Hand-over note after the customer visit

The customer is a specialist maker of fire-service drones that sells and services through dealers. They want a battery-electric multirotor drone that carries four extinguishing canisters to fires that hoses can't reach, drops them and flies home. They plan 100 aircraft a year.

**Payload and flying**
- Four canisters with 25 kg of agent each, 100 kg in all. The canister body is fixed at 265 mm diameter and 600 mm long, to suit a bought timed dispersal unit.
- Each canister can be dropped alone or with the others. A dead supply must not drop one.
- No more than 90 kg ready to fly with empty canisters, so 190 kg at take-off.
- Thrust of at least 1.5 times take-off weight, for the gusts above a fire.
- At least 5 minutes of loaded hover with a fifth of the charge left, and 40 minutes of scouting without canisters.

**Supply**
- Dealers already stock 67 V, 40 Ah flight packs of 15 kg. They must be exchanged without tools.
- Loaded hover is rated at 33 kW.

**Size**
- It must take off from a circle of 4.5 m.
- Standing ready, it is no taller than 900 mm, so that packs go in from above by hand.
- For the road it packs into a van bay 1,600 mm long, 1,300 mm wide and 1,700 mm high. Whatever moves for packing must lock in both states, and the motors must not start unless it is locked for flight.

**Duty**
- Landings at 0.5 m/s with full load.
- Smoke, rain and splashed agent.
- A dealer must be able to change a motor with hand tools and no soldering.

**Maker and suppliers**
The maker has machining, sheet-metal work, welding, plastics forming, printing, painting and electronics assembly. Outside firms cast, forge, extrude, mould, grind, wind motors and make composite sections.

# The design

**What the brief loads**

Take-off at 190 kg is 1,864 N. Thrust of 1.5 times that is 2,796 N. For the packs and canisters I take three times their weight as the hard-landing case.

**1. Eight rotors in the circle**

Six rotors would need 2,796 / 6 = 466 N each, eight need 349 N. A 22 N m outrunner on a 1,020 mm propeller gives 415 N at 3,770 rpm, so six of them fall short. They would need a larger motor and probably a longer blade. I choose eight.

The motors stand at (±1,303, ±535) and (±540, ±1,303) mm. The closest pair is 1,070 mm apart, which leaves 49 mm between propellers. The span over the tips is 3.84 m.

**2. Packs between the side arms**

Two packs drop in at the sides, close to the centre of gravity. A radial side arm would pass 85 mm from the centre line where the pack's holder is 92.5 mm to each side. The side arms therefore point 75° off the nose and stand apart. The nose and tail arms point 25° off. Four packs would fly longer, but add 30 kg to an aircraft with a 90 kg limit.

**3. Two plates and eight clamps**

Full thrust acts 1,154 mm from the middle of a side arm's clamp: 415 × 1.154 = 479 N m. Two 3 mm plates with their middles 73 mm apart take this as 6.6 kN each. At each plate, two 10 mm bosses on the clamp carry it into reamed holes, so the screws needn't work in shear. The plates are 7075 aluminium, because it takes these bosses and pressed-in nuts. Carbon laminate would be lighter, but would need bonded inserts at all those points.

The arms are bought carbon tube, 50 × 46 mm. At the clamp's mouth the moment is 415 × 1.094 = 454 N m on 3,480 mm³, or 130 MPa.

**4. Arms that fold upward**

A side arm reaches 915 mm from its fold pin to the lamp at its end, and the pin is 665 mm above the floor, so it can't fold down. Folding level would sweep arms into their neighbours. The arms fold up by 100°, ten past upright, so they stay there while being locked.

The joint is a half lap closed by an M54 × 3 sleeve. Nine turns free it without taking the sleeve off. Folded, the sleeve screws down over a tooth on the root. Lift tries to open the joint with 415 × 0.832 = 345 N m. If the sleeve bears on the lip's tip, 40 mm from the pin, the 8 mm pin carries 8.6 kN, or 86 MPa in double shear. If it bears at the lip's root, 16 mm away, that becomes 215 MPa. The pin is hardened stainless steel in a bronze bush, and the joint needs a proof load.

A switch in each lip sees the sleeve only on its last turn. The hub board holds back all eight throttle lines until all eight report.

**5. A motor that unplugs**

The speed controller lies in an aluminium box under its motor, in the downwash, with the box's ceiling as heat sink. Four M4 screws from below hold the motor, and its three-pole plug mates as it is set down. Two 6003 bearings carry the shaft. Lift passes through a screwed cap, the bearings and a bore circlip.

Torque follows thrust: hover at 190 kg takes 233 N and 22 × 233 / 415 = 12.4 N m, against 14 N m rated.

**6. Moulded folding blades**

At 800 of each hand a year, moulding in PA6-GF30 pays for its tools and repeats the section. The blades pivot on 12 mm pins, so they fold along the arm. They rise outward so that their own pull offsets much of the bending from lift. A thick nose and thin tail bring the mass forward against flutter. I estimate 4.8 kN of pull at full speed; it needs a pull test on damp blades.

**7. A strap under each canister**

Gripping a lug would need a metal fitting in every canister that is thrown away. Instead, a hinged 66 × 6 mm strap passes under each body, and its free end rests on a steel finger.

- A strap carries 265 N of canister and 280 N from the foam pads above, about 550 N. The hinge is 138 mm from the canister's axis and 251.5 mm from the finger's contact, so the finger takes 302 N.
- As a point load, this bends the strap by 248 N × 138 mm = 34 N m on 396 mm³: 86 MPa. At three times the canister's weight it is about 169 MPa, against 193 MPa yield for 5052-H32.
- The finger turns level, across the load. Its paint must be a PTFE film: at friction 0.1 this asks for 302 × 0.1 × 35.5 mm = 1.1 N m. With bush and detent I estimate 2.4 N m; the servo is rated at 3.5.
- The hook pin has 3.5 mm of play on each side in its slot, so it keeps the strap on without rubbing.
- A ball detent holds the finger shut without power.

The worst imbalance comes with both canisters gone from one end: 2 × 265 N × 0.334 m = 177 N m, which the four nose and tail rotors trim with 34 N each.

The canisters hang in pairs at one level, which keeps the aircraft low. Skids of 30 × 3 mm tube hold them 314 mm off the ground. On skids 80 mm shorter, an open strap would hang only about 15 mm above the ground, and could catch there and tip the aircraft as it lands. Here it hangs about 95 mm up, and landings with open straps have to show that this is enough.

**8. Power and wiring**

Loaded hover at 190 kg draws about 500 A. Two insulated copper plates spread it from four pack plugs to eight arm plugs. The leads run inside the arms, pass under the fold pins and have slack in the stubs. The servos have their own 24 V converter, so a stalled one can't pull down the flight controller. Two 12 V converters feed the avionics, and either is enough.

**Making, at 100 aircraft a year**
- Plates, hoops, straps and holders: laser-cut, then bent or rolled where needed.
- Arm and pod clamps: sawn from extruded profile and machined.
- Fold joints, motor parts, hubs and boxes: turned or milled, since numbers are too low for casting tools.
- Canopy and rear cover: vacuum-formed ASA, with draft; the canopy's creases are rounded. The sunk side panels are milled and cemented in.
- Blades, lamp lenses and canister tails: injection-moulded. Canister shells: rotationally moulded.
- Bought: tubes, motor windings and magnets, speed controllers, bearings, servos, packs, connectors, avionics and dispersal units.

**Assembly and service**
1. Fit nuts, clamps, bulkheads, sensors and bus to the bottom plate, then the skids.
2. Slide in the stubs with their hinge roots, pinch them and plug in the leads.
3. Screw down the equipped top plate and fit the battery holders.
4. Build motor, box and arm on the bench, and pin each arm to its root.
5. Fit blades, covers and racks.
6. Load the canisters, close the straps, and drop in the packs last. A thumb screw locks each pack.

**Check against the brief**

| Target | Verdict |
|---|---|
| 100 kg in four canisters, dropped singly | Met: 25 kg at 1.12 kg a litre fills 22.3 of the 23.9 litres in each 265 × 600 mm canister. Each has its own servo, and all four together take 6 A of 10 A; drops to be tested |
| No drop on a dead supply | Met at rest by finger and detent; vibration to be tested |
| 90 kg with empty canisters | Missed: about 102 kg estimated, mostly from aluminium plates and machined pods |
| Thrust 1.5 times weight | 8 × 415 / 1,982 N = 1.68 even at 202 kg; to be tested |
| 33 kW loaded hover | Missed: 8 × 13.1 N m × 305 rad/s / 0.88 = 36 kW at 202 kg, taking 88 % drive efficiency |
| 5 min loaded, a fifth left | 64 Ah / 540 A = 7 min; to be tested |
| 40 min scouting | Missed: 36 kW × (94 / 202)^1.5 = 11.4 kW at 94 kg, so 5.4 kWh last about 28 min to empty |
| 67 V packs, no tools | Met: two 40 Ah packs of 15 kg, which plug in as they drop, with one thumb screw each |
| 4.5 m circle | Met, 3.84 m |
| 900 mm high | Met, 882 mm |
| Van bay | Met, about 1,350 × 1,090 × 1,570 mm |
| Locked both ways, no start unlocked | Met for the arms, with joint strength to be tested; missed for the folding blades, which have no lock and are held by friction when parked |
| Landing at 0.5 m/s | Not shown: the skids' bending under full load has to be worked out, then landings tested, also with open straps |
| Smoke, rain, agent | Open: the motor bearings need seals and the hub and release boards a coating, which the model doesn't call up yet; then to be tested |
| Motor change | Met: four M4 screws and a plug, no soldering |

The extra mass also lifts hover torque to 13.1 N m, only 6 % under the motor's rating. This stays open: the mass must come down, and the windings' temperature in loaded hover has to be measured before release.

**Overweight, with loose blades**

These changes aren't in the model that follows yet. They hold up its release, and so does the customer's answer on scouting.
- Mass: 12 kg must come out. Plates of carbon laminate and lighter pods come first; a weight list has to show what else must give. Hover then takes 36 kW × (190 / 202)^1.5 = 33 kW, with nothing to spare.
- Blades: each needs a lock for both states, and no motor may start until all sixteen are locked for flight; this has to be worked out.
- Weather: the motor bearings become the sealed 6003-2RS, which is the same size, and the hub and release boards get a conformal coating that leaves their contacts free.
- Scouting: with those 12 kg gone, 36 kW × (82 / 202)^1.5 = 9.3 kW still empties the packs in 35 min. Will the customer accept that, or carry more packs for scouting?

design.py (build123d, millimetres) builds the pieces and their assembly, and ends with product, the parts list, where each made piece names the folder of its shop programs. Its other words: bodies: what moves as one, the first standing still; joins: how the copies of a body hold; joints: a tree, each at 0 in the pose drawn; stops: copies that meet at the end of a range; followers: pushed along until they touch; cables: drawn only; order: each copy with the way it comes from, and how far; show: about six seconds of the product at work; carries: the load of its use; yearly: how many are made in a year; spec: the ratings, loads, sizes and flows of such a product; drives: what moves each axis; tools: tool points with their payload; balances: it walks, flies, swims or balances. Part 1 of 4:

FILE: design.py
"""Eight-rotor firefighting drone with four extinguisher canisters. The nose points to +x."""
import functools
import itertools
import math

from build123d import *


# ---------------------------------------------------------------- layout
ARM_Z = 653  # height of the arm tubes' axes; the skids' height keeps the end of an open strap 95 off the ground
TUBE_D, TUBE_BORE = 50, 46
END_ARM = dict(motor=(1303, 535), heading=25, reach=747)  # reach: from the fold pin
SIDE_ARM = dict(motor=(540, 1303), heading=75, reach=832)
ARM_PLAN = [(END_ARM, 1, 1), (SIDE_ARM, 1, 1), (SIDE_ARM, -1, 1), (END_ARM, -1, 1), (END_ARM, -1, -1), (SIDE_ARM, -1, -1), (SIDE_ARM, 1, -1), (END_ARM, 1, -1)]
ROTOR_ANGLES = (-64, -25, 10, 76, -63, -21, 14, 64)
GLUE_PLAY = 0.15

# ---------------------------------------------------------------- centre frame (inside
PLATE_T, FRAME_Z, FRAME_GAP = 3, 615, 70  # 7075 sheet, which takes the clinch nuts and the clamps' bosses
FLOOR_Z = FRAME_Z + PLATE_T
ROOF_Z = FLOOR_Z + FRAME_GAP
DECK_Z = ROOF_Z + PLATE_T
PLATE_X, PLATE_Y, PLATE_CORNER = 421, 252, 533  # corner: x + y along the bevelled sides
CABLE_WINDOW, CABLE_WINDOW_Y, END_WINDOW, END_WINDOW_X, WINDOW_R = (300, 100), 114, (60, 60), 350, 20
TRIM_WALL, TRIM_DEPTH = 1.5, 6
CLAMP_L, CLAMP_D, CLAMP_LEG, CLAMP_ROW, CLAMP_SLIT = 120, 57, 12, 52, 1.5
EAR_Y, EAR_H, EAR_SCREWS, KEY_HOLE_D = 39, 20, [(x, 33.5) for x in (-44, 0, 44)], 7
CLAMP_BOSS_D, CLAMP_BOSS_H, CLAMP_BOSSES = 10, 2.8, [(26, CLAMP_LEG), (-26, -CLAMP_LEG)]
PEG_D, PEG_Z, PEG_HOLE_D = 5, 31, 10.5  # a screw in a hole of the stub sets its depth and keeps the fold pin level
FRAME_POST_D, FRAME_POSTS = 10, [(128, 0), (0, 0), (-128, 0)]
CLAMP_X, STUB_END = -322, -400  # from the fold pin
CLEAR = {3: 3.4, 4: 4.5, 5: 5.5, 6: 6.6}  # clearance holes
CLINCH_D, STANDOFF_D, STANDOFF_H = 8.7, 4.2, 8

# ---------------------------------------------------------------- fold joint: x runs out along the arm from the pin
PIN_Z, PIN_D, PIN_GRIP, BUSH_D = 12, 8, 46, 10
FOLD_ANGLE = 100  # ten degrees past upright, so that a folded arm stays up while its sleeve is screwed down again
ROOT_BACK, FLANGE_X, SOCKET_FLOOR, CHEEK_X, SEAT_X, LAP_END, LAP_FILLET = -113, -46, -38, 10, 16, 42, 1.5
SOCKET_D, FLANGE_D, FORK_D, LAP_D, HINGE_BORE, ROOT_HOLLOW = 55, 61, 58, 53.95, 32, (42, -23)
FORK_W, FORK_L, FORK_BACK, FORK_R, FLAT_BACK, FLAT_Z = 30, 33, -15, 4.5, -12, 4
TOOTH_FACE, CATCH_GROOVE = 11, (53.8, 62.4)  # the tooth behind the fork stops the folded arm, and the sleeve's mouth goes over it into this groove
TONGUE_W, TONGUE_R, TONGUE_FLAT, RUN_OUT_R, SHOULDER_X = 29.8, 10, 20, 6.5, 17
TONGUE_BORE, BORE_FLOOR, LEAD_WINDOW = 36, 50, (26, 16, 7)  # the lap is solid, and the leads pass under it into the bore
LOCK_D, LOCK_PITCH, LOCK_START, LOCK_RELIEF_D, COLLAR_END, SPIGOT_END, SPIGOT_BORE = 54, 3, 48, 50, 82, 152, 40  # M54 x 3
SLEEVE_D, SLEEVE_END, SLEEVE_MOUTH = 61, 80, 54.05
FREE_TURNS, OFF_TURNS = 9, 14  # the fold is free with the sleeve still on its thread; turned further, the sleeve runs off on to the tube
SLEEVE_RING = (LOCK_RELIEF_D, 2.3)  # O-ring in the thread's relief, greased like the thread; its drag keeps the sleeve from shaking loose
LOCK_SENSOR, LOCK_SENSOR_X, LOCK_SENSOR_DIP = (4, 10), 19, 30  # in the root's lip; it sees the sleeve only on its last turn
DOWEL, ROOT_DOWEL_X, TONGUE_DOWEL_X = (4, 6), -75, 120  # they clock the two bonded joints

# ---------------------------------------------------------------- drive pod: the origin is where motor axis and tube axis cross
RING_D, POD_BACK, POD_FRONT, TUBE_END, POD_BORE = 55, -57, 58, 20, 44
KEEL_W, KEEL_Z, KEEL_END, PINCH_Z, PINCH_X = 22, -35, 32, -30, (-48, -12, 22)
SLIT_W, SLIT_SAW_D, SLIT_SAW_AT = 1.5, 50, (30, -49)
NECK_W, PAD_Z, LID_Z, BOX_Z, BOX_TOP = 30, 26, 33, 35, 55
OVAL_X, OVAL_SIZE, SIGHT_X, SIGHT_Z, SIGHT_D, POD_PEG = 24, (20, 9), 8, 6, 2.5, (3, 5)  # set screws in the inner sight holes peg the pod upright on its tube
WAY_X, WAY_SIZE = 39, (30, 26, 5.5)  # cable way from the tube up into the box
LAMP_SEAT_D, LAMP_SEAT_END, LAMP_SCREW_X = 50, 70, 62
BOX_BACK, BOX_W, BOX_R, BOX_WALL, BOX_CEILING, BOX_ROOM_BACK = -101, 68, 8, 2.5, 3, -90
RIB_GROOVES, RIB_GROOVE, RIB_END, RIB_CUTTER_D = (39, 43, 47, 51), (2, 1), 10, 25  # cooling ribs along the box's sides
RIB_CUTTER_Y = (BOX_W + RIB_CUTTER_D) / 2 - RIB_GROOVE[1]
POD_BOLT_Y, PILLAR_R, LID_SCREWS, BOX_SCREWS = 29.5, 4.5, [(-95.5, -22), (-95.5, 22)], [(50, -30.5), (50, 30.5)]  # a key reaches the pod screws from below through the ovals
ESC_X, ESC_W, ESC_H, ESC_SCREWS = (-86, 52), 48, 16, [(-78, 0), (28, 0)]
ESC_Z = BOX_TOP - BOX_CEILING - ESC_H
POD_PLUG, PLUG_DEPTH = (10, 22, 20), 10  # ends the arm's leads, and passes through the fold's window
PHASE_X, PHASE_D, PHASE_PITCH, PHASE_SLOT, PHASE_GROMMET, PHASE_PLUG_H = -34, 6, 8.5, (26, 8), (30, 12), 8  # the motor plugs into its controller as it is set down
PILOT_D, PILOT_H = 44, 1.5
BASE_FLOOR, BASE_RIM, BASE_DISH_D, BASE_FOOT_D, BASE_D, BASE_CONE_Z = 58, 63, 110, 114, 130, 61
BASE_VENTS, BASE_VENT_W, BASE_VENT_Z, BASE_BOSS_D = 36, 5, 60, 9
POST_D, POST_FOOT_D, POST_TOP, LIP_D = 44, 50, 92.5, 31
BEARING = (17, 35, 10)  # 6003
BEARING_Z = (BASE_FLOOR, 79)
BEARING_TOP = BEARING_Z[1] + BEARING[2]
BORE_GROOVE = (37, 1.6)  # DIN 472 35
SHAFT_CAP, BEARING_PRELOAD = (22, 4), 0.02  # the cap clamps both inner rings on a spacer that is this much shorter than the outer one
STATOR_D, STATOR_Z, STATOR_H, SLOTS, POLES = 116, 68, 22, 36, 42
BELL_D, BELL_Z, BELL_TOP, BELL_ROOF, BELL_SEAT_D, BELL_SEAT_Z = 132, 63.5, 103, 99, 128, 91
BELL_VENTS, BELL_VENT_Z, BELL_VENT_H, VENT_CUTTER_D, VENT_CUTTER_AT = 12, 93, 4.5, 16, 69
SHAFT_END, SHAFT_SHOULDER_D, SHAFT_FLANGE_D, SHAFT_FLANGE_Z, SHAFT_TOP = BASE_FLOOR + 0.3, 21, 44, 93.5, 105.5
HUB_PCD, HUB_D, HUB_FLOOR, BOSS_D, BOSS_TOP, PIVOT_X, PIVOT_D, PIVOT_TAPPED = 32, 46, 106, 32, 112, 42, 12, 18
WASHER_D, WASHER_T, ROOT_T, BLADE_BUSH = 26, 1, 12, (14, 10)
DISC_SPRING, DISC_SPRING_H, SPRING_SEAT_Z = (25, 12.2, 0.7), 1.3, BOSS_TOP - 1  # DIN 2093 C 25, pressed by 0.3 to 400 N; it alone sets a blade's friction
BLADE_Z = SPRING_SEAT_Z + DISC_SPRING_H + WASHER_T + ROOT_T / 2
TIE_Z = BLADE_Z + ROOT_T / 2 + WASHER_T
TIE_T, TIE_PAD, TIE_SEAT_D = 6, 2, 12.1  # a pad under each end bears on the washer, and is bored to its height for the pin
# x from the pivot, leading edge y and z, trailing edge y and z, thickness; both edges run smoothly into the eye, and the blade rises outward, so that its pull balances the bending from lift
BLADE_ROWS = [(2, 15.5, -5.5, -15.5, -5.5, 10), (26, 18, -5, -23, -5.5, ROOT_T), (124, 22, 10, -58, -11, 7), (286, 18, 10.5, -39, -3, 5.7), (468, 12, 9, -19, 5, 3)]
BLADE_EDGE, TRAILING_EDGE = 1.4, 0.8  # blunt edges
BLADE_WALL, BLADE_CAMBER = 5.5, [(0, 0), (0.06, 0.56), (0.22, 1), (0.45, 0.77), (0.7, 0.35), (1, 0)]  # a thick nose and a thin tail keep the blade from twisting and fluttering
SHANK_END, SHANK_WALL, SHANK_CAMBER = BLADE_ROWS[1][0], 4.5, [(0, 0), (0.08, 0.64), (0.3, 0.97), (0.65, 0.93), (1, 0)]  # the neck's section is fuller than the aerofoil's
BLADE_HOLLOW, BLADE_RIBS, BLADE_RIB_T = (0.1, 0.88), (0.3, 0.49, 0.68), 3.6  # the underside is cambered and ribbed at these parts of the chord
EYE_RING_D, EYE_BLEND_R = 30, 1.2  # the ribs blend into this ring under the eye
EYE_POCKETS, EYE_POCKET, EYE_POCKET_R, EYE_WEB = 10, (4.2, 1.8), 11.1, 4  # the eye is cored from both faces; the spokes between its pockets carry the ribs on to the bush
EYE_TAPER = 1.5
EYE_DRAFT = math.tan(math.radians(EYE_TAPER))
BLADE_SWING = (-140, 154.5)  # back against the hub, forward against its twin
LENS_END, LENS_WALL, TAB_W, TAB_Z = 83, 2, 17, -36
LAMP_BOARD_D, BOARD_T, LAMP_PLUG_Y, LAMP_KEY_D = 48, 1.6, -10, 4

# ---------------------------------------------------------------- covers
RIM_Z, SKIN, SEAM_X, SEAM_GAP = 617, 2.3, -183, 1  # the seam at the rim; it stands square to the roofs
ROOF_SLOPE = 6.5
ROOF_RISE = math.tan(math.radians(ROOF_SLOPE))
NOSE, CORNER, FLANK = (0, 428, 8), (45, 383, 8), (90, 265, -4.5)  # walls: heading, distance at the rim, outward lean
DRAW_TILT = 15  # the covers leave their tools leaning this far toward their closed ends
BROW_Z, CHEEK_Z, SHOULDER = 747, 720, [(258, 792), (-230, 750)]
PEAK = (295, 113, 865)
CROWN = (186, 110, PEAK[2] - (PEAK[0] - 186) * ROOF_RISE)
NECK_AXIS_X, NECK_FOOT, NECK_R, BACK_SLOPE = 480, (420, 791), 150, 5.3  # the neck is a cove about an upright axis; its foot is a radius and a height, where it runs into the back
SCOOP = [(x, y, 813 + (x + 175) * ROOF_RISE) for x, y in ((-175, 117), (-425, 100))]
# x and z of the sunk side panel's edge and of its flange; a formed shell can't have the undercut, so the panel is cemented into a window
PANEL, PANEL_FLANGE = [(29, 757), (244, 777), (285, 732), (266, 706), (6, 706)], [(20, 767), (249, 787), (292, 732), (274, 694), (-8, 694)]
PANEL_DEPTH, PANEL_T, PANEL_R, PANEL_LAND, PANEL_PLAY = 6, 8, 2, 1, 0.5  # its bevel is 45 degrees
RIB_Y, RIB_H, RIB_SLOPE, RIB_RUN_OUT, RIB_COVE = (104, 49), 9, 42, 6, 10  # the windscreen's arched rib: its half width above and below; it runs out this far from both edges
CREASE_R = 6
ARCH_W, BAY_W, BAY_TOP, BAY_R, FLARE = 62, 204, 730, 10, 8  # the notches widen toward the rim
LUG_W, LUG_H, LUG_L, LUG_FOOT, LUG_SCREW_Z, LUG_SHIFT = 12, 34, 24, 17, 644, 101
ANTENNA_X, ANTENNA_D, ANTENNA_STUD = 251, 54, 12

# ---------------------------------------------------------------- landing gear
SKID_D, SKID_WALL, SKID_SHIFT = 30, 3, -20  # for landings at the controller's 0.5 m/s
SKID_TOP, SKID_FOOT, SKID_RADII = (344, 281), (560, 411), (125, 100)  # corners in plan; bend radii above and below
SKID_Z = FRAME_Z - SKID_D / 2
SKID_BOLTS, SPLICE_D, SPLICE_L = (40, 135), 23.81, 344  # 15/16 inch bar

# ---------------------------------------------------------------- batteries
PACK_W, PACK_Y, PACK_Z, PACK_BUMPER, PACK_CAP = 170, (296, 428), (459, 737), 4, 8
CAP_BACK, CAP_SEAM_Z, HOOD_W, PACK_HANDLE = 280, 704, 88, (100, 22, 7)  # the hood reaches over the connector
GUARD_L, GUARD_STEP, GUARD_RISE = (26, 36), (710, 720), 3  # the cap's corner guards widen in a slanted step between these heights
HOLDER_T, HOLDER_R, HOLDER_W, HOLDER_Y = 3, 4, 179, (270, 432.5)
BULKHEAD_Y, BULKHEAD_T, BULKHEAD_SCREW_X, BULKHEAD_SCREW_Z = 280, 16, 70, 24
BULKHEAD_WINDOW, PACK_LOCK_Y = (120, 34, 8), 362
DOCK_SIZE, DOCK_SCREW_X, DOCK_BLADE_X = (76, 20, 14), 30, 12
DOCK_TOWER, DOCK_BLADE, DOCK_DATA = (44, 16, 18), (3, 12), (8, 4)  # the aircraft's contacts lie deep in slots, and the pack's blades in a pocket of its cap

# ---------------------------------------------------------------- canisters and rack
CAN_D, CAN_L, CAN_WALL, CAN_X, CAN_Y, CAN_Z = 265, 600, 3, 10, 149, 447
NECK_D, NECK_X, CONE_X, CONE_END, CONE_R, FILL_D, FUZE_PCD = 114, 14, 62, 128, 110, 60, 86
FUZE_FLANGE_D, FILL_SEAL, FILL_SEAL_ROOM = 96, (FILL_D, 3.1), 69  # the tail's web is the O-ring's groove, and lets it be squeezed by a fifth
RIVET_NUT_D, RIVET_NUT_HEAD, RIVET_NUT_L = 6, 9, 15  # M4
FUZE_ARM, UMBILICAL, UMBILICAL_PLUG, GLAND_D = (14, 12, 52), (-6, 13), (11, 24, 7, 8), 12  # the fuze's socket stands in the gap between two tails
TAIL_D, TAIL_L, TAIL_WALL, FIN_R, FIN_TIP, FIN_T = 120, 60, 2.5, 132, (12, 90), 3
RACK_X, BAND_W, BAND_T, HOOP_Y, HOOP_R = 274, 66, 6, 284, 83
NOTCH_W, NOTCH_Z, PRONG_END = 46, 372, 7  # each leg ends in two prongs, which reach this far below the pins
KNUCKLE_L, KNUCKLE_H = NOTCH_W - 1, 14  # a length of round-edged bar as thick as the band, TIG-welded upright on the strap's end
STRAP_PIN, STRAP_PIN_HOLE = (3, 24), (3.2, 15.5)  # a dowel is pressed into each prong and runs in the knuckle
DOWEL_GRIP = 0.02  # the holes of the strap pins and hook pins are reamed so much under size
LINER_T, STRAP_R, STRAP_RISE, STRAP_KINK_R, STRAP_TIP_Y, STRAP_LAND = 2, 347, 14, 6, 32, 2
HINGE_Y = HOOP_Y + BAND_T / 2
STRAP_CENTRE_Z = CAN_Z - CAN_D / 2 - LINER_T + STRAP_R
STRAP_DIP = math.degrees(math.asin((HINGE_Y - CAN_Y) / (STRAP_R - BAND_T / 2)))
HINGE_Z = STRAP_CENTRE_Z - (STRAP_R - BAND_T / 2) * math.cos(math.radians(STRAP_DIP)) + KNUCKLE_H - BAND_T
LATCH_Z = STRAP_CENTRE_Z - (STRAP_R + BAND_T + STRAP_KINK_R) * math.cos(math.radians(STRAP_RISE)) + STRAP_KINK_R  # the strap's tongue lies here
STRAP_SWING, STRAP_OPEN = 146, 110  # the strap's whole swing, until its end meets the prongs, and how far the falling canister throws it
LINER_W = 110  # a saddle, which centres the canister and spreads the strap's load on its wall
HOOP_Z = FRAME_Z - BAND_T
CRADLE_W, CRADLE_L, CRADLE_H, CRADLE_SQUEEZE = 48, 62, HOOP_Z - CAN_Z - CAN_D / 2, 10
LOCATOR_D, LOCATOR_PLAY, LOCATOR_DEPTH, LOCATOR_CONE = 16, 0.5, 28, 8  # a pin in the canister's back keeps it from sliding; the two cones catch it 12 off centre
STEADY_X, STEADY_W, STEADY_T, STEADY_SQUEEZE = 195, 64, 25, 12  # a full canister is nose-heavy in its strap, and its back bears here
STEADY_H = FRAME_Z - CAN_Z - CAN_D / 2
RACK_SCREW_X, RACK_SCREW_Y, RACK_PLUG_D = -8, (31, 188), 12
HANGER_T, HANGER_R, HANGER_Y, HANGER_FOOT_W, HANGER_SCREWS = 3, 3, 48, 80, [(-25, 39), (25, 39)]
BLOCK_L, BLOCK_W, BLOCK_H, BLOCK_SEAT, BLOCK_POCKET, BLOCK_SCREW = 116, 21, 52, 30, (7.4, 48.8), (33, 14)
BLOCK_Z = LATCH_Z + 0.5
LATCH_X, LATCH_D, LATCH_BUSH_D, LATCH_FLANGE = 18, 12, 14, (19, 2)  # the shaft and its head go into the bush with waterproof grease
LATCH_HEAD, HORN, FINGER_L, FINGER_W, FINGER_T, FINGER_HUB_D, CROSS_PIN_D = (18, 9), (16, 4, 4), 58, 18, 8, 28, 4
FINGER_LAND, FINGER_CROWN_R = STRAP_TIP_Y, 120  # the finger's top falls away from here, so that the sagging strap bears near the shaft and not on the tip
HOOK, HOOK_R = (6, 14), 48  # a pin on the finger runs into a slot of the strap's tongue, which can't then be drawn off
HOOK_PLAY = 3.5  # on each side of the pin: strap and hoop give by less than this under the canister, so the pin turns out without rubbing
HOOK_SLOT_W = HOOK[0] + 2 * HOOK_PLAY
DETENT_R, DETENT, DETENT_BALL_D, DETENT_STROKE, DIMPLE_D = 12.5, (8, 13), 5, 1.5, 3.6  # keeps the finger shut without power, and clicks when it is home
SERVO_HOLES = [(x, y) for x in (-14.65, 34.85) for y in (-5, 5)]  # standard 40 x 20 servo, holes 49.5 x 10

# ---------------------------------------------------------------- electrics
BUS_SIZE, BUS_T, BUS_WINDOW, BUS_POSTS, BUS_POST_H = (150, 120), 2, (64, 56), [(x, y) for x in (44, -32) for y in (42, -42)], 30
BUS_ACCESS_D, SOCKET_SIZE, PLUG_L, POLE_Z, SOCKET_Y = 9, (22, 18, 30), 26, 7.5, (16, 47)
BUS_Z = FLOOR_Z + BUS_POST_H
SOCKET_Z = BUS_Z + BUS_T + SOCKET_SIZE[2] / 2
BUS_FUSE, BUS_FUSE_X = (12, 14, SOCKET_SIZE[2]), 33
SENSOR_X, SENSOR_SIZE, SENSOR_EYE, SENSOR_SCREW_Y = 22, (32, 48, 26), 20, 18
MODULE_X, MODULE_SIZE, MODULE_SCREW_X, CONVERTER_Y, RELEASE_Y = 232, (80, 56, 24), 30, 32, 62
HUB_BOARD_X, HUB_BOARD_SIZE, HUB_BOARD_HOLES = -62, (110, 84), (50, 37)
HUB_ESC_PLUGS = [(x, y) for y in (35, -35) for x in (30, 10, -10, -30)]
HUB_SUPPLY_PLUGS, HUB_CONTROL_PLUGS = [(48, 22), (48, -22)], [(48, 0), (32, 8), (-34, 0)]
RELEASE_BOARD_SIZE, RELEASE_BOARD_HOLES = (76, 54), (33, 22)
RELEASE_SUPPLY_PLUG, RELEASE_CONTROL_PLUG, RELEASE_RACK_PLUGS = (-30, 0), (28, 0), [(14, 19), (14, -19)]
CONTROLLER_X, CONTROLLER_SIZE, FOAM_T = 75, (90, 70, 28), 6

LOW = (Align.CENTER, Align.CENTER, Align.MIN)
HIGH = (Align.CENTER, Align.CENTER, Align.MAX)


# ================================================================ places
def signs(x, y):
    return [(sx * x, sy * y) for sx in (1, -1) for sy in (1, -1)]


def point(place, x=0, y=0, z=0):
    return list((place * Pos(x, y, z)).position)


def way(place, x=0, y=0, z=0):
    return list((place * Pos(x, y, z)).position - place.position)


def facing(place, at, axis):
    """A place at that point whose z axis points along axis."""
    return place * Plane(at, z_dir=axis).location


ORIGIN = Location()
HEADINGS = [math.degrees(math.atan2(sy * math.sin(math.radians(a["heading"])), sx * math.cos(math.radians(a["heading"])))) for a, sx, sy in ARM_PLAN]
PODS = [Location((sx * a["motor"][0], sy * a["motor"][1], ARM_Z), (0, 0, h)) for (a, sx, sy), h in zip(ARM_PLAN, HEADINGS)]
FOLDS = [pod * Pos(-a["reach"], 0, 0) for pod, (a, _, _) in zip(PODS, ARM_PLAN)]
FRONT_FOLDS, REAR_FOLDS = FOLDS[:2] + FOLDS[6:], FOLDS[2:6]
ROTORS = [Location(pod.position, (0, 0, angle)) for pod, angle in zip(PODS, ROTOR_ANGLES)]
PIVOTS = [rotor * Rot(0, 0, turn) * Pos(PIVOT_X, 0, 0) for rotor in ROTORS for turn in (0, 180)]
CLAMPS = [fold * Pos(CLAMP_X, 0, 0) for fold in FOLDS]
CLAMP_BOLTS = [point(clamp, x, y)[:2] for clamp in CLAMPS for x, y in signs(CLAMP_ROW, CLAMP_LEG)]
CLAMP_SEATS = [point(clamp, x, y)[:2] for clamp in CLAMPS for x, y in CLAMP_BOSSES]
POD_BOLTS = signs(OVAL_X, POD_BOLT_Y)
LOCK_SENSOR_PLACE = Rot(-90 - LOCK_SENSOR_DIP, 0, 0) * Pos(LOCK_SENSOR_X, 0, LAP_D / 2 - 0.3)  # on its face, z pointing out
HALF_TURNS = [Rot(0, 0, 0), Rot(0, 0, 180)]
RACKS = [turn * Pos(RACK_X, 0, 0) for turn in HALF_TURNS]
BAYS = [rack * turn for rack in RACKS for turn in HALF_TURNS]  # in a bay the canister hangs on the -y side
CANISTERS = [turn * Pos(CAN_X, y, CAN_Z) for turn in HALF_TURNS for y in (-CAN_Y, CAN_Y)]
UMBILICALS = [place * Pos(*UMBILICAL, FUZE_ARM[2]) for place in CANISTERS]
GLANDS = [point(place)[:2] for place in UMBILICALS]
STEADIES = signs(STEADY_X, CAN_Y)
WINDOW_EDGES = [turn * Pos(0, CABLE_WINDOW_Y, ROOF_Z + PLATE_T / 2) * side * Pos(0, CABLE_WINDOW[1] / 2, 0) for turn in HALF_TURNS for side in HALF_TURNS]
RACK_SCREWS = [(RACK_SCREW_X, side * y) for y in RACK_SCREW_Y for side in (1, -1)]
SKID_HOLES = [(SKID_SHIFT + x, y) for bolt in SKID_BOLTS for x, y in signs(SKID_TOP[0], bolt)]
BULKHEAD_BOLTS, DOCK_BOLTS = signs(BULKHEAD_SCREW_X, BULKHEAD_Y), signs(DOCK_SCREW_X, BULKHEAD_Y)
CONVERTERS, RADIO, RELEASE_CONVERTER, RELEASE_BOARD = [(MODULE_X, CONVERTER_Y), (MODULE_X, -CONVERTER_Y)], (-MODULE_X, 0), (-MODULE_X, RELEASE_Y), (-MODULE_X, -RELEASE_Y)
BOARD_POSTS = [(HUB_BOARD_X + x, y) for x, y in signs(*HUB_BOARD_HOLES)] + [(RELEASE_BOARD[0] + x, RELEASE_BOARD[1] + y) for x, y in signs(*RELEASE_BOARD_HOLES)]
MODULE_SCREWS = [(x + dx, y) for x, y in (*CONVERTERS, RADIO, RELEASE_CONVERTER) for dx in (MODULE_SCREW_X, -MODULE_SCREW_X)]
BUS_FUSES = [Location((sx * BUS_FUSE_X, sy * BUS_SIZE[1] / 2, SOCKET_Z), (0, 0, 90 * sy)) for sx, sy in ((1, 1), (1, -1), (-1, 1))]
ARM_SOCKETS = [Location((sx * BUS_SIZE[0] / 2, sy * SOCKET_Y[a is SIDE_ARM], SOCKET_Z), (0, 0, 90 - 90 * sx)) for a, sx, sy in ARM_PLAN]
SOCKETS = ARM_SOCKETS + [turn * Location((side * DOCK_BLADE_X, BUS_SIZE[1] / 2, SOCKET_Z), (0, 0, 90)) for turn in HALF_TURNS for side in (1, -1)]


def lug_place(wall, along, heading=None):
    """On the inside of a cover's wall at the height of the bottom plate, x pointing out."""
    out = wall[1] + (FLOOR_Z - RIM_Z) * math.tan(math.radians(wall[2])) - SKIN / math.cos(math.radians(wall[2]))
    return Rot(0, 0, wall[0] if heading is None else heading) * Pos(out, along, FLOOR_Z)


END_LUGS = [turn * lug_place(wall, 0, heading) for turn in HALF_TURNS for wall, heading in ((CORNER, 45), (NOSE, 0), (CORNER, -45))]
END_LUGS = [lug * Pos(0, shift, 0) for lug, shift in zip(END_LUGS, (-LUG_SHIFT, 0, LUG_SHIFT) * 2)]
SIDE_LUGS = [turn * lug_place(FLANK, along) for turn in HALF_TURNS for along in (150, -150)]
LUG_FEET = [point(lug, -LUG_FOOT)[:2] for lug in END_LUGS + SIDE_LUGS]  # their screws lie flush, since the skids pass under two of them


def cover_screw_place(lug, lean):
    """Where a cover screw's head bears, z pointing out of the wall."""
    rise, a = LUG_SCREW_Z - FLOOR_Z, math.radians(lean)
    return facing(lug, (rise * math.tan(a), 0, rise), (math.cos(a), 0, -math.sin(a))) * Pos(0, 0, SKIN)


FRONT_SCREWS = [cover_screw_place(lug, NOSE[2]) for lug in END_LUGS[:3]] + [cover_screw_place(lug, FLANK[2]) for lug in SIDE_LUGS]
REAR_SCREWS = [cover_screw_place(lug, NOSE[2]) for lug in END_LUGS[3:]]
LEVEL = Rot(0, ROOF_SLOPE, 0)
SEAM = Plane((SEAM_X, 0, RIM_Z), z_dir=(1, 0, ROOF_RISE))
ANTENNA = Location((ANTENNA_X, 0, CROWN[2] + (ANTENNA_X - CROWN[0]) * ROOF_RISE), (0, -ROOF_SLOPE, 0))


# ================================================================ sketches that several pieces use
def turned(profile, along_x=False):
    """The half section of a turned piece from (radius, place on the axis) pairs."""
    with BuildSketch(Plane.XZ) as half:
        with BuildLine():
            Polyline(*[(z, r) if along_x else (r, z) for r, z in profile], close=True)
        make_face()
    return half.sketch


def strip(plane, start, heading, moves, thickness):
    """The edge view of bent sheet. Its lower face starts at start; moves are flat lengths and (angle, inner radius) bends, + toward the upper face."""
    at, ahead = Vector(*start), Vector(1, 0).rotate(Axis.Z, heading)
    with BuildSketch(plane) as section:
        with BuildLine():
            Line(at, at + ahead.rotate(Axis.Z, 90) * thickness)
            for move in moves:
                up = ahead.rotate(Axis.Z, 90)
                if isinstance(move, tuple):
                    angle, radius = move
                    centre = at + up * (radius + thickness if angle > 0 else -radius)
                    for face in (at, at + up * thickness):
                        ThreePointArc(*[centre + (face - centre).rotate(Axis.Z, angle * f) for f in (0, 0.5, 1)])
                    at, ahead = centre + (at - centre).rotate(Axis.Z, angle), ahead.rotate(Axis.Z, angle)
                else:
                    for face in (at, at + up * thickness):
                        Line(face, face + ahead * move)
                    at += ahead * move
            Line(at, at + ahead.rotate(Axis.Z, 90) * thickness)
        make_face()
    return section.sketch


def drilled(at, axis, diameter, depth):
    """The room of a blind hole with the drill's point, to be subtracted."""
    with BuildPart() as hole:
        revolve(turned([(0, 0), (diameter / 2, 0), (diameter / 2, depth), (0, depth + 0.18 * diameter)]), Axis.Z)
    return Plane(at, z_dir=axis).location * hole.part


# ================================================================ centre frame
def plate_outline():
    corners = [(PLATE_X, PLATE_CORNER - PLATE_X), (PLATE_CORNER - PLATE_Y, PLATE_Y), (HOLDER_W / 2 - 2, PLATE_Y), (HOLDER_W / 2 - 2, BULKHEAD_Y + BULKHEAD_T / 2 + 1)]
    half = corners + [(-x, y) for x, y in reversed(corners)]
    with BuildSketch() as outline:
        Polygon(*half, *[(-x, -y) for x, y in half], align=None)
        fillet(outline.vertices(), 4)
    return outline.sketch


def bottom_plate_holes():
    """(x, y, diameter) of the holes that are cut, and of those that are reamed for press nuts and bosses."""
    cut = [(*p, CLEAR[5]) for p in BULKHEAD_BOLTS + FRAME_POSTS] + [(*p, CLEAR[6]) for p in CLAMP_BOLTS]
    cut += [(*p, CLEAR[4]) for p in LUG_FEET + BUS_POSTS]
    cut += [(x, 0, SENSOR_EYE + 0.5) for x in (SENSOR_X, -SENSOR_X)] + [(*p, CLEAR[3]) for p in signs(SENSOR_X, SENSOR_SCREW_Y)]
    cut += [(*point(rack, RACK_SCREW_X)[:2], RACK_PLUG_D + 0.3) for rack in RACKS] + [(*p, GLAND_D + 0.3) for p in GLANDS]
    return cut, [(*point(rack, *p)[:2], CLINCH_D) for rack in RACKS for p in RACK_SCREWS] + [(*p, CLINCH_D) for p in SKID_HOLES] + [(*p, CLAMP_BOSS_D) for p in CLAMP_SEATS]


def top_plate_holes():
    cut = [(*p, CLEAR[5]) for p in BULKHEAD_BOLTS + FRAME_POSTS + DOCK_BOLTS] + [(*p, CLEAR[6]) for p in CLAMP_BOLTS] + [(*p, CLEAR[3]) for p in MODULE_SCREWS]
    cut += [(*point(clamp, *p)[:2], KEY_HOLE_D) for clamp in CLAMPS for p in EAR_SCREWS]  # a key frees an arm with the plate on
    cut += [(*point(clamp)[:2], PEG_HOLE_D) for clamp in CLAMPS]
    return cut, [(*p, STANDOFF_D) for p in BOARD_POSTS] + [(*p, CLAMP_BOSS_D) for p in CLAMP_SEATS]


def make_bottom_plate():
    with BuildPart() as plate:
        with BuildSketch():
            add(plate_outline())
            for x, y, d in itertools.chain(*bottom_plate_holes()):
                with Locations((x, y)):
                    Circle(d / 2, mode=Mode.SUBTRACT)
        extrude(amount=PLATE_T)
        with Locations(*[Location((x, y, 0), (180, 0, 0)) for x, y in LUG_FEET]):
            CounterSinkHole(CLEAR[4] / 2, 8.96 / 2, PLATE_T, counter_sink_angle=90)
    return plate.part


def make_top_plate():
    with BuildPart() as plate:
        with BuildSketch():
            add(plate_outline())
            with Locations((0, CABLE_WINDOW_Y), (0, -CABLE_WINDOW_Y)):
                RectangleRounded(*CABLE_WINDOW, WINDOW_R, mode=Mode.SUBTRACT)
            with Locations((END_WINDOW_X, 0), (-END_WINDOW_X, 0)):
                RectangleRounded(*END_WINDOW, WINDOW_R, mode=Mode.SUBTRACT)
            for x, y, d in itertools.chain(*top_plate_holes()):
                with Locations((x, y)):
                    Circle(d / 2, mode=Mode.SUBTRACT)
        extrude(amount=PLATE_T)
    return plate.part


def arm_clamp_section(height=FRAME_GAP):
    """The outside of the extruded profile: a ring with two legs to each plate, a seat for the peg, and an ear."""
    with BuildSketch() as section:
        Circle(CLAMP_D / 2)
        with Locations((CLAMP_LEG, 0), (-CLAMP_LEG, 0)):
            Rectangle(CLAMP_LEG, height)
        Rectangle(2 * CLAMP_LEG, PEG_Z, align=(Align.CENTER, Align.MIN))
        Rectangle(EAR_Y, EAR_H, align=(Align.MIN, Align.CENTER))
        fillet([v for v in section.vertices() if abs(v.Y) < FRAME_GAP / 2 - 1], 1)
    return section.sketch


def make_arm_clamp():
    """Spaces the two plates and passes the arm's moment into them through its bosses; the screws across its slit squeeze the tube."""
    with BuildPart() as clamp:
        extrude(Plane.YZ * arm_clamp_section(), amount=CLAMP_L / 2, both=True)
        mouth = [(TUBE_D / 2, CLAMP_L / 2 - 0.5), (TUBE_D / 2 + 0.5, CLAMP_L / 2)]
        revolve(turned([(0, -CLAMP_L / 2), (TUBE_D / 2, -CLAMP_L / 2), *mouth, (0, CLAMP_L / 2)], along_x=True), Axis.X, mode=Mode.SUBTRACT)
        Box(CLAMP_L, EAR_Y, CLAMP_SLIT, align=(Align.CENTER, Align.MIN, Align.CENTER), mode=Mode.SUBTRACT)
        with Locations(*EAR_SCREWS):
            Hole(5 / 2)
            Cylinder(CLEAR[5] / 2, EAR_H, align=LOW, mode=Mode.SUBTRACT)
        with Locations(*signs(CLAMP_ROW, CLAMP_LEG)):
            Hole(6 / 2)
        Cylinder(PEG_D / 2, FRAME_GAP, align=LOW, mode=Mode.SUBTRACT)
        with Locations(*[Location((x, y, side * FRAME_GAP / 2), (90 - 90 * side, 0, 0)) for x, y in CLAMP_BOSSES for side in (1, -1)]):
            Cylinder(CLAMP_BOSS_D / 2 - 0.025, CLAMP_BOSS_H, align=LOW)
        chamfer(clamp.edges().group_by(Axis.Z)[0] + clamp.edges().group_by(Axis.Z)[-1], 0.5)
    return clamp.part


def make_frame_post():
    """Keeps the middles of the two plates from buckling."""
    with BuildPart() as post:
        Cylinder(FRAME_POST_D / 2, FRAME_GAP, align=LOW)
        for z, way_in in ((0, 1), (FRAME_GAP, -1)):
            add(drilled((0, 0, z), (0, 0, way_in), 5, 15), mode=Mode.SUBTRACT)
    return post.part


def cover_lug(lean):
    rise, a = LUG_SCREW_Z - FLOOR_Z, math.radians(lean)
    with BuildPart() as lug:
        with BuildSketch(Plane.XZ):
            Polygon((-LUG_L, 0), (0, 0), (LUG_H * math.tan(a), LUG_H), (-LUG_L, LUG_H), align=None)
        extrude(amount=LUG_W / 2, both=True)
        add(drilled((-LUG_FOOT, 0, 0), (0, 0, 1), 4, 12), mode=Mode.SUBTRACT)
        add(drilled((rise * math.tan(a), 0, rise), (-math.cos(a), 0, math.sin(a)), 4, 13), mode=Mode.SUBTRACT)
    return lug.part


def make_end_lug():
    return cover_lug(NOSE[2])


def make_side_lug():
    return cover_lug(FLANK[2])


# ================================================================ covers
def on_wall(wall, x, z, proud=0):
    """The point of a side wall at x and z."""
    heading, reach, lean = wall
    out = reach + (z - RIM_Z) * math.tan(math.radians(lean)) + proud
    return (x, (out - x * math.cos(math.radians(heading))) / math.sin(math.radians(heading)), z)


def nose_corner(z):
    return on_wall(CORNER, NOSE[1] + (z - RIM_Z) * math.tan(math.radians(NOSE[2])), z)


def flank_corner(z):
    y = on_wall(FLANK, 0, z)[1]
    return (on_wall(CORNER, 0, z)[1] - y, y, z)


def faceted(corners, inset):
    """A block with a facet through every three of the corners (and their mirror images) that has all others behind it."""
    points, facets = [Vector(x, side * y, z) for x, y, z in corners for side in (1, -1)], []
    for a, b, c in itertools.combinations(points, 3):
        normal = (b - a).cross(c - a)
        if normal.length > 1:
            for out in (normal.normalized(), -normal.normalized()):
                if all((p - a).dot(out) < 1e-6 for p in points) and all(out.dot(f.z_dir) < 1 - 1e-9 for f in facets):
                    facets.append(Plane(a - out * inset, z_dir=out))
    with BuildPart() as block:
        Box(2000, 2000, 2000)
        for facet in facets:
            split(bisect_by=facet, keep=Keep.BOTTOM)
    return block.part


def canopy_core():
    """The facets of nose, cheeks, windscreen, roof, shoulders and flanks, moved in by the creases' radius."""
    shoulder, foot = [on_wall(FLANK, x, z) for x, z in SHOULDER], RIM_Z - 20
    far_end = SHOULDER[1][0]
    ridge = (far_end, PEAK[1], PEAK[2] - (PEAK[0] - far_end) * ROOF_RISE)
    return faceted([nose_corner(foot), flank_corner(foot), nose_corner(BROW_Z), flank_corner(CHEEK_Z), *shoulder, PEAK, ridge, on_wall(FLANK, far_end, foot)], CREASE_R)


def canopy_neck(inset):
    """What the cove behind the hump and the sloping back take from the hull."""
    foot = Vector(*NECK_FOOT) + Vector(0, -inset).rotate(Axis.Z, -BACK_SLOPE)
    with BuildSketch(Plane.XZ) as half:
        with BuildLine():
            cove = JernArc(foot, Vector(-1, 0).rotate(Axis.Z, -BACK_SLOPE), NECK_R + inset, -70)
            back = PolarLine(foot, 2 * NECK_AXIS_X, -BACK_SLOPE)
            Polyline(cove @ 1, ((back @ 1).X, (cove @ 1).Y), back @ 1)
        make_face()
    with BuildPart() as neck:
        revolve(half.sketch, Axis.Z)
    return Pos(NECK_AXIS_X, 0, 0) * neck.part


def beside_rib(inset):
    """The section of the room at the rib's side; its cove dips just under the windscreen."""
    with BuildSketch() as room:
        Polygon((0, -0.2), (RIB_Y[0], -0.2), (RIB_Y[0], 2 * RIB_H), (-2 * RIB_H / math.tan(math.radians(RIB_SLOPE)), 2 * RIB_H), align=None)
        fillet(room.vertices().group_by(Axis.Y)[0].sort_by(Axis.X)[0], RIB_COVE)
        offset(amount=inset, kind=Kind.INTERSECTION)
    return room.sketch


def windscreen_rib(inset):
    """An arched panel that narrows toward the brow and runs out in the windscreen at both ends."""
    top, brow = Vector(PEAK[0], 0, PEAK[2]), Vector(nose_corner(BROW_Z)[0], 0, BROW_Z)
    half = (brow - top).length / 2
    radius, taper = ((half - RIB_RUN_OUT) ** 2 + RIB_H ** 2) / (2 * RIB_H), math.degrees(math.atan2(RIB_Y[1] - RIB_Y[0], 2 * half))
    with BuildPart() as rib:
        add(faceted([(end * (half - RIB_RUN_OUT / 2), y + 3 + inset, z) for end, y in zip((-1, 1), RIB_Y) for z in (-RIB_H, RIB_H + 1)], inset))
        with Locations((0, 0, RIB_H - radius)):
            Cylinder(radius - inset, 2 * FLANK[1], rotation=(90, 0, 0), mode=Mode.INTERSECT)
        side = extrude(Location((0, sum(RIB_Y) / 2, 0), (0, 0, taper)) * (Plane.YZ * beside_rib(inset)), amount=2 * half, both=True, mode=Mode.PRIVATE)
        add([side, side.mirror(Plane.XZ)], mode=Mode.SUBTRACT)
        crown = rib.faces().filter_by(GeomType.CYLINDER).sort_by(SortBy.AREA)[-1]
        fillet(crown.edges().filter_by(GeomType.ELLIPSE).sort_by(SortBy.LENGTH)[-2:], CREASE_R - inset)
    return Plane((top + brow) / 2, brow - top, (brow - top).cross(Vector(0, 1, 0))).location * rib.part


def canopy_body(core, inset=0):
    with BuildPart() as body:
        add(offset(core, CREASE_R - inset, mode=Mode.PRIVATE))
        add(canopy_neck(inset), mode=Mode.SUBTRACT)
        fillet([edge for edge in body.edges(Select.NEW) if edge.bounding_box().max.X > SEAM_X], CREASE_R - inset)
        add(windscreen_rib(inset))
    return body.part

def flank(side):
    """The outside of the left (1) or right (-1) flank, z pointing out and y up the wall."""
    x, y, z = on_wall(FLANK, 0, RIM_Z)
    return Plane((x, side * y, z), (-side, 0, 0), Vector(0, side, 0).rotate(Axis.X, -side * FLANK[2]))


def on_flank(corners, side):
    return [(-side * x, (z - RIM_Z) / math.cos(math.radians(FLANK[2]))) for x, z in corners[::side]]


def panel_outline(side, depth):
    """The panel's bevel so far under the flank; above it, the outline grows on in the same way."""
    with BuildSketch() as outline:
        Polygon(*on_flank(PANEL, side), align=None)
        offset(amount=-PANEL_DEPTH - PANEL_R, kind=Kind.INTERSECTION)
        offset(amount=PANEL_DEPTH + PANEL_R - depth)
    return outline.sketch


def battery_bay():
    """As seen from the side, over the rim."""
    with BuildSketch() as bay:
        Trapezoid(BAY_W, BAY_TOP - RIM_Z, 90 - FLARE, align=(Align.CENTER, Align.MIN))
        fillet(bay.vertices().group_by(Axis.Y)[-1], BAY_R)
    return bay.sketch


def panel_window(side):
    return flank(side) * panel_outline(side, -PANEL_LAND - PANEL_PLAY)


def panel_flange(side):
    with BuildSketch() as flange:
        Polygon(*on_flank(PANEL_FLANGE, side), align=None)
        fillet(flange.vertices(), 4)
        add(battery_bay(), mode=Mode.SUBTRACT)
    return flange.sketch


def side_panel(side):
    """Its rim locates it in the window and lies flush with the flank."""
    with BuildPart() as panel:
        extrude(panel_outline(side, -PANEL_LAND), amount=PANEL_T, dir=(0, 0, -1))
        extrude(Pos(0, 0, -PANEL_T) * panel_flange(side), amount=PANEL_T - SKIN, dir=(0, 0, 1))
        extrude(panel_flange(side), amount=PANEL_T, both=True, mode=Mode.INTERSECT)
        loft([Pos(0, 0, -depth) * panel_outline(side, depth) for depth in (PANEL_DEPTH, 0)], ruled=True, mode=Mode.SUBTRACT)
    return panel.part


def make_left_panel():
    return side_panel(1)


def make_right_panel():
    return side_panel(-1)


def rear_cover_body(inset):
    """The rear cover as a solid."""
    foot = RIM_Z - 20
    tail = [(-x, y, z) for x, y, z in (nose_corner(foot), flank_corner(foot), nose_corner(BROW_Z), flank_corner(BROW_Z))]
    front = [on_wall(FLANK, SCOOP[0][0], z) for z in (foot, 754)]
    return faceted(tail + front + SCOOP, inset)


def arm_arch():
    """The notch for one arm, in the coordinates of its fold."""
    with BuildPart() as notch:
        with BuildSketch(Plane.YZ.offset(-300)):
            Circle(ARCH_W / 2)
            touch = Vector(ARCH_W / 2, 0).rotate(Axis.Z, FLARE)
            foot = touch + Vector(0, -FRAME_GAP).rotate(Axis.Z, FLARE)
            Polygon((touch.X, touch.Y), (-touch.X, touch.Y), (-foot.X, foot.Y), (foot.X, foot.Y), align=None)
        extrude(amount=150)
    return notch.part


def levelled(cover):
    """A cover's own coordinates have its roof level, which is the face that it lies on to be trimmed."""
    with BuildPart() as level:
        with Locations(LEVEL):
            add(cover)
    return level.part


def make_canopy():  # a vacuum-formed shell
    with BuildPart() as canopy:
        add(canopy_body(canopy_core()))
        add(canopy_body(canopy_core(), SKIN), mode=Mode.SUBTRACT)
        split(bisect_by=Plane.XY.offset(RIM_Z), keep=Keep.TOP)
        split(bisect_by=SEAM.offset(SEAM_GAP / 2), keep=Keep.TOP)
        for fold in FRONT_FOLDS:
            add(fold * arm_arch(), mode=Mode.SUBTRACT)
        extrude(Pos(0, 0, RIM_Z) * (Plane.XZ * battery_bay()), amount=PACK_Y[0], both=True, mode=Mode.SUBTRACT)
        for side in (1, -1):  # each window is routed with the canopy lying on its other flank
            extrude(panel_window(side), amount=1.5 * SKIN, dir=flank(-side).z_dir, both=True, mode=Mode.SUBTRACT)
        with Locations(*FRONT_SCREWS):
            Cylinder(CLEAR[4] / 2, 4 * SKIN, mode=Mode.SUBTRACT)
        with Locations(ANTENNA):
            Cylinder(ANTENNA_STUD / 2 + 0.25, 4 * SKIN, mode=Mode.SUBTRACT)
    return levelled(canopy.part)


def make_rear_cover():
    with BuildPart() as cover:
        add(rear_cover_body(0))
        add(rear_cover_body(SKIN), mode=Mode.SUBTRACT)
        split(bisect_by=Plane.XY.offset(RIM_Z), keep=Keep.TOP)
        split(bisect_by=SEAM.offset(-SEAM_GAP / 2), keep=Keep.BOTTOM)
        for fold in REAR_FOLDS:
            add(fold * arm_arch(), mode=Mode.SUBTRACT)
        with Locations(*REAR_SCREWS):
            Cylinder(CLEAR[4] / 2, 4 * SKIN, mode=Mode.SUBTRACT)
    return levelled(cover.part)


# ================================================================ landing gear
SKID_CORNERS = [(-SKID_TOP[0], -0.5, SKID_Z), (-SKID_TOP[0], -SKID_TOP[1], SKID_Z), (-SKID_FOOT[0], -SKID_FOOT[1], SKID_D / 2),
                (SKID_FOOT[0], -SKID_FOOT[1], SKID_D / 2), (SKID_TOP[0], -SKID_TOP[1], SKID_Z), (SKID_TOP[0], -0.5, SKID_Z)]
SKID_BENDS = (*SKID_RADII, *reversed(SKID_RADII))


def make_skid():
    with BuildPart() as skid:
        with BuildLine() as path:
            at, corners = Vector(SKID_CORNERS[0]), [Vector(c) for c in SKID_CORNERS]
            for before, corner, after, radius in zip(corners, corners[1:], corners[2:], SKID_BENDS):
                into, out = (corner - before).normalized(), (after - corner).normalized()
                tangent = radius * math.tan(math.radians(into.get_angle(out)) / 2)
                Line(at, corner - into * tangent)
                at = corner + out * tangent
                TangentArc(corner - into * tangent, at, tangent=into)
            Line(at, corners[-1])
        with BuildSketch(Plane(SKID_CORNERS[0], z_dir=(0, -1, 0))):
            Circle(SKID_D / 2)
            Circle(SKID_D / 2 - SKID_WALL, mode=Mode.SUBTRACT)
        sweep(path=path.wire())
        with Locations(*[(side * SKID_TOP[0], -y, SKID_Z) for side in (1, -1) for y in SKID_BOLTS]):
            Cylinder(CLEAR[6] / 2, SKID_D + 2, mode=Mode.SUBTRACT)
    return skid.part


def make_splice():
    """Lies inside the two skids' ends and makes one cross tube of them."""
    with BuildPart() as splice:
        with BuildSketch(Plane.XZ):
            Circle(SPLICE_D / 2)
        extrude(amount=SPLICE_L / 2, both=True)
        with Locations(*[(0, side * y) for side in (1, -1) for y in SKID_BOLTS]):
            Hole(CLEAR[6] / 2)
    return splice.part


# ================================================================ fold joint
LIP_END = LAP_END - LAP_FILLET - 0.1
ROOT_OUTSIDE = [(SOCKET_D / 2 - 1, ROOT_BACK), (SOCKET_D / 2, ROOT_BACK + 1), (SOCKET_D / 2, FLANGE_X), (FLANGE_D / 2 - 1, FLANGE_X), (FLANGE_D / 2, FLANGE_X + 1), (FLANGE_D / 2, SOCKET_FLOOR - 1),
                (FLANGE_D / 2 - 1, SOCKET_FLOOR), (FORK_D / 2, SOCKET_FLOOR), (FORK_D / 2, SEAT_X), (LAP_D / 2, SEAT_X), (LAP_D / 2, LIP_END - 1), (LAP_D / 2 - 1, LIP_END)]
ROOT_SOCKET = [(HINGE_BORE / 2, ROOT_HOLLOW[1] + (ROOT_HOLLOW[0] - HINGE_BORE) / 2), (ROOT_HOLLOW[0] / 2, ROOT_HOLLOW[1]), (ROOT_HOLLOW[0] / 2, SOCKET_FLOOR),
               ((TUBE_D + GLUE_PLAY) / 2, SOCKET_FLOOR), ((TUBE_D + GLUE_PLAY) / 2, ROOT_BACK + 0.6), ((TUBE_D + GLUE_PLAY) / 2 + 0.6, ROOT_BACK)]
TONGUE_OUTSIDE = [(LAP_D / 2, -TONGUE_R - 0.5), (LAP_D / 2, LAP_END + 1), (LOCK_RELIEF_D / 2, LAP_END + 1), (LOCK_RELIEF_D / 2, LOCK_START), (LOCK_D / 2, LOCK_START), (LOCK_D / 2, COLLAR_END - 2),
                  (LOCK_RELIEF_D / 2, COLLAR_END), ((TUBE_BORE - GLUE_PLAY) / 2, COLLAR_END), ((TUBE_BORE - GLUE_PLAY) / 2, SPIGOT_END - 1), ((TUBE_BORE - GLUE_PLAY) / 2 - 1, SPIGOT_END)]
TONGUE_INSIDE = [(SPIGOT_BORE / 2, SPIGOT_END), (SPIGOT_BORE / 2, COLLAR_END + 12), (TONGUE_BORE / 2, COLLAR_END + 8), (TONGUE_BORE / 2, BORE_FLOOR)]
SLEEVE_OUTSIDE = [(SLEEVE_D / 2 - 1, SEAT_X), (SLEEVE_D / 2, SEAT_X + 1), (SLEEVE_D / 2, SLEEVE_END - 12), (SLEEVE_D / 2 - 1.5, SLEEVE_END)]
SLEEVE_INSIDE = [(LOCK_D / 2, SLEEVE_END), (LOCK_D / 2, LOCK_START + 1), (SLEEVE_MOUTH / 2, LOCK_START + 1), (SLEEVE_MOUTH / 2, SEAT_X + 0.4), (SLEEVE_MOUTH / 2 + 0.4, SEAT_X)]
FOLDED = Plane(Location((0, 0, PIN_Z), (0, 90 - FOLD_ANGLE, 0)))  # through the pin; its z runs along the folded arm


def fork_slot():
    """Its two back corners go deeper, and leave the tooth between them."""
    with BuildSketch() as slot:
        with Locations((-TOOTH_FACE, 0)):
            RectangleRounded(FORK_BACK + FORK_L + TOOTH_FACE, FORK_W, FORK_R, align=(Align.MIN, Align.CENTER))
        for y in (FORK_W / 2 - FORK_R, FORK_R - FORK_W / 2):
            SlotCenterPoint((0, y), (FORK_BACK + FORK_R, y), 2 * FORK_R)
    return slot.sketch


def make_hinge_root():
    with BuildPart() as root:
        revolve(turned(ROOT_OUTSIDE + [(HINGE_BORE / 2, LIP_END)] + ROOT_SOCKET, along_x=True), Axis.X)
        with Locations((CHEEK_X, 0)):
            Box(LAP_END, FLANGE_D, FLANGE_D, align=(Align.MIN, Align.CENTER, Align.MIN), mode=Mode.SUBTRACT)  # the half lap
        extrude(FOLDED.offset(-PIN_Z) * fork_slot(), amount=FLANGE_D, mode=Mode.SUBTRACT)
        with BuildSketch(FOLDED.offset(SEAT_X)):  # the sleeve's seat when the arm is folded
            with Locations((PIN_Z, 0)):
                Circle(CATCH_GROOVE[1] / 2)
                Circle(CATCH_GROOVE[0] / 2, mode=Mode.SUBTRACT)
        extrude(amount=SEAT_X, mode=Mode.SUBTRACT)
        with BuildSketch(Plane.XY.offset(FLAT_Z)):  # flats for the pin's head and clip
            with Locations(*[(FLAT_BACK, side * (PIN_GRIP / 2 + 6)) for side in (1, -1)]):
                RectangleRounded(LAP_END, 12, FORK_R, align=(Align.MIN, Align.CENTER))
        extrude(amount=FLANGE_D, mode=Mode.SUBTRACT)
        with Locations(Location((0, 0, PIN_Z), (90, 0, 0))):
            Hole(PIN_D / 2)
        with Locations(LOCK_SENSOR_PLACE):
            Cylinder(LOCK_SENSOR[0] / 2, LAP_D / 2, mode=Mode.SUBTRACT)
        with Locations((ROOT_DOWEL_X, 0)):
            Cylinder(DOWEL[0] / 2, FLANGE_D, align=LOW, mode=Mode.SUBTRACT)
    return root.part


def tongue_side():
    """The tongue as seen along the pin; its flat back meets the root's tooth."""
    back = PIN_Z + TOOTH_FACE
    with BuildSketch(Plane.XZ) as side:
        with BuildLine():
            nose = CenterArc((0, PIN_Z), TONGUE_R, 100, 170)
            ramp = PolarLine(nose @ 0, back - (nose @ 0).Y, 10, length_mode=LengthMode.VERTICAL)
            Line(ramp @ 1, (TONGUE_FLAT, back))
            run_out = CenterArc((TONGUE_FLAT, back + RUN_OUT_R), RUN_OUT_R, 270, 90)
            Polyline(run_out @ 1, (SPIGOT_END, back + RUN_OUT_R), (SPIGOT_END, -FLANGE_D / 2), (SHOULDER_X, -FLANGE_D / 2), (SHOULDER_X, 0), nose @ 1)
        make_face()
    return side.sketch


def make_hinge_tongue():
    with BuildPart() as tongue:
        revolve(turned(TONGUE_OUTSIDE + TONGUE_INSIDE + [(0, BORE_FLOOR), (0, TONGUE_OUTSIDE[0][1])], along_x=True), Axis.X)
        extrude(tongue_side(), amount=FLANGE_D / 2, both=True, mode=Mode.INTERSECT)
        with Locations(*[(SHOULDER_X, side * (TONGUE_W + FLANGE_D) / 2) for side in (1, -1)]):
            Box(FLANGE_D, FLANGE_D, FLANGE_D, align=(Align.MAX, Align.CENTER, Align.CENTER), mode=Mode.SUBTRACT)
        with BuildSketch(Plane.XZ):  # the half lap
            with Locations((LAP_END, 0)):
                RectangleRounded(FLANGE_D, FLANGE_D, LAP_FILLET, align=(Align.MAX, Align.MAX))
        extrude(amount=FLANGE_D / 2, both=True, mode=Mode.SUBTRACT)
        with BuildSketch(Plane.YZ.offset(SHOULDER_X)):
            RectangleRounded(*LEAD_WINDOW, align=(Align.CENTER, Align.MAX))
        extrude(amount=BORE_FLOOR - SHOULDER_X, mode=Mode.SUBTRACT)
        with Locations(Location((0, 0, PIN_Z), (90, 0, 0))):
            Hole(BUSH_D / 2)
        with Locations((TONGUE_DOWEL_X, 0)):
            Cylinder(DOWEL[0] / 2, FLANGE_D, align=LOW, mode=Mode.SUBTRACT)
    return tongue.part


def make_lock_sleeve():
    with BuildPart() as sleeve:
        revolve(turned(SLEEVE_OUTSIDE + SLEEVE_INSIDE, along_x=True), Axis.X)
    return sleeve.part


def bush_outside(d, length):
    """Leaves room for retaining compound."""
    return [(d / 2 - 0.3, 0), (d / 2 - 0.02, 0.6), (d / 2 - 0.02, length)]


def make_hinge_bush():
    with BuildPart() as bush:
        revolve(turned(bush_outside(BUSH_D, TONGUE_W) + [(PIN_D / 2, TONGUE_W), (PIN_D / 2, 0)]), Axis.Z)
    return bush.part


FOLD_PIN = dict(d=PIN_D - 0.04, grip=PIN_GRIP + 0.1, head=12, groove=6, width=0.75)  # groove for DIN 6799 6
PIN_HEAD_T, PIN_TIP = 2, 3


def headed_pin(d, grip, head, groove, width):
    with BuildPart() as pin:
        Cylinder(head / 2, PIN_HEAD_T, align=LOW)
        Cylinder(d / 2, grip + PIN_TIP, align=HIGH)
        chamfer(pin.edges().group_by(Axis.Z)[0] + pin.edges().group_by(Axis.Z)[-1], 0.5)
        revolve(turned([(groove / 2, -grip), (d, -grip), (d, -grip - width), (groove / 2, -grip - width)]), Axis.Z, mode=Mode.SUBTRACT)
    return pin.part


def make_fold_pin():
    return headed_pin(**FOLD_PIN)


def carbon_tube(length, pegs, pod_peg=None):
    """Pegs are (x, diameter) in its top; the pod's pegs go into both sides."""
    with BuildPart() as tube:
        with BuildSketch(Plane.YZ):
            Circle(TUBE_D / 2)
            Circle(TUBE_BORE / 2, mode=Mode.SUBTRACT)
        extrude(amount=length)
        for x, d in pegs:
            with Locations((x, 0)):
                Cylinder(d / 2 + 0.05, TUBE_D, align=LOW, mode=Mode.SUBTRACT)
        if pod_peg:
            with Locations(Location((length - TUBE_END - SIGHT_X, 0, SIGHT_Z), (90, 0, 0))):
                Hole(pod_peg / 2 + 0.05)
    return tube.part


STUB_L = SOCKET_FLOOR - STUB_END
END_TUBE_L, SIDE_TUBE_L = (arm["reach"] + TUBE_END - COLLAR_END for arm in (END_ARM, SIDE_ARM))


def make_stub_tube():
    return carbon_tube(STUB_L, [(CLAMP_X - STUB_END, PEG_D), (ROOT_DOWEL_X - STUB_END, DOWEL[0])])


def make_end_tube():
    return carbon_tube(END_TUBE_L, [(TONGUE_DOWEL_X - COLLAR_END, DOWEL[0])], POD_PEG[0])


def make_side_tube():
    return carbon_tube(SIDE_TUBE_L, [(TONGUE_DOWEL_X - COLLAR_END, DOWEL[0])], POD_PEG[0])


# ================================================================ drive pod
def pod_clamp_section(keel=True):
    """The outside of the extruded profile: a ring with a keel below and a pad above."""
    with BuildSketch() as section:
        Circle(RING_D / 2)
        if keel:
            Rectangle(KEEL_W, -KEEL_Z, align=(Align.CENTER, Align.MAX))
        Rectangle(NECK_W, PAD_Z, align=(Align.CENTER, Align.MIN))
        with Locations((0, PAD_Z)):
            Rectangle(BOX_W, LID_Z - PAD_Z, align=(Align.CENTER, Align.MIN))
        fillet(section.vertices(), 1)
    return section.sketch
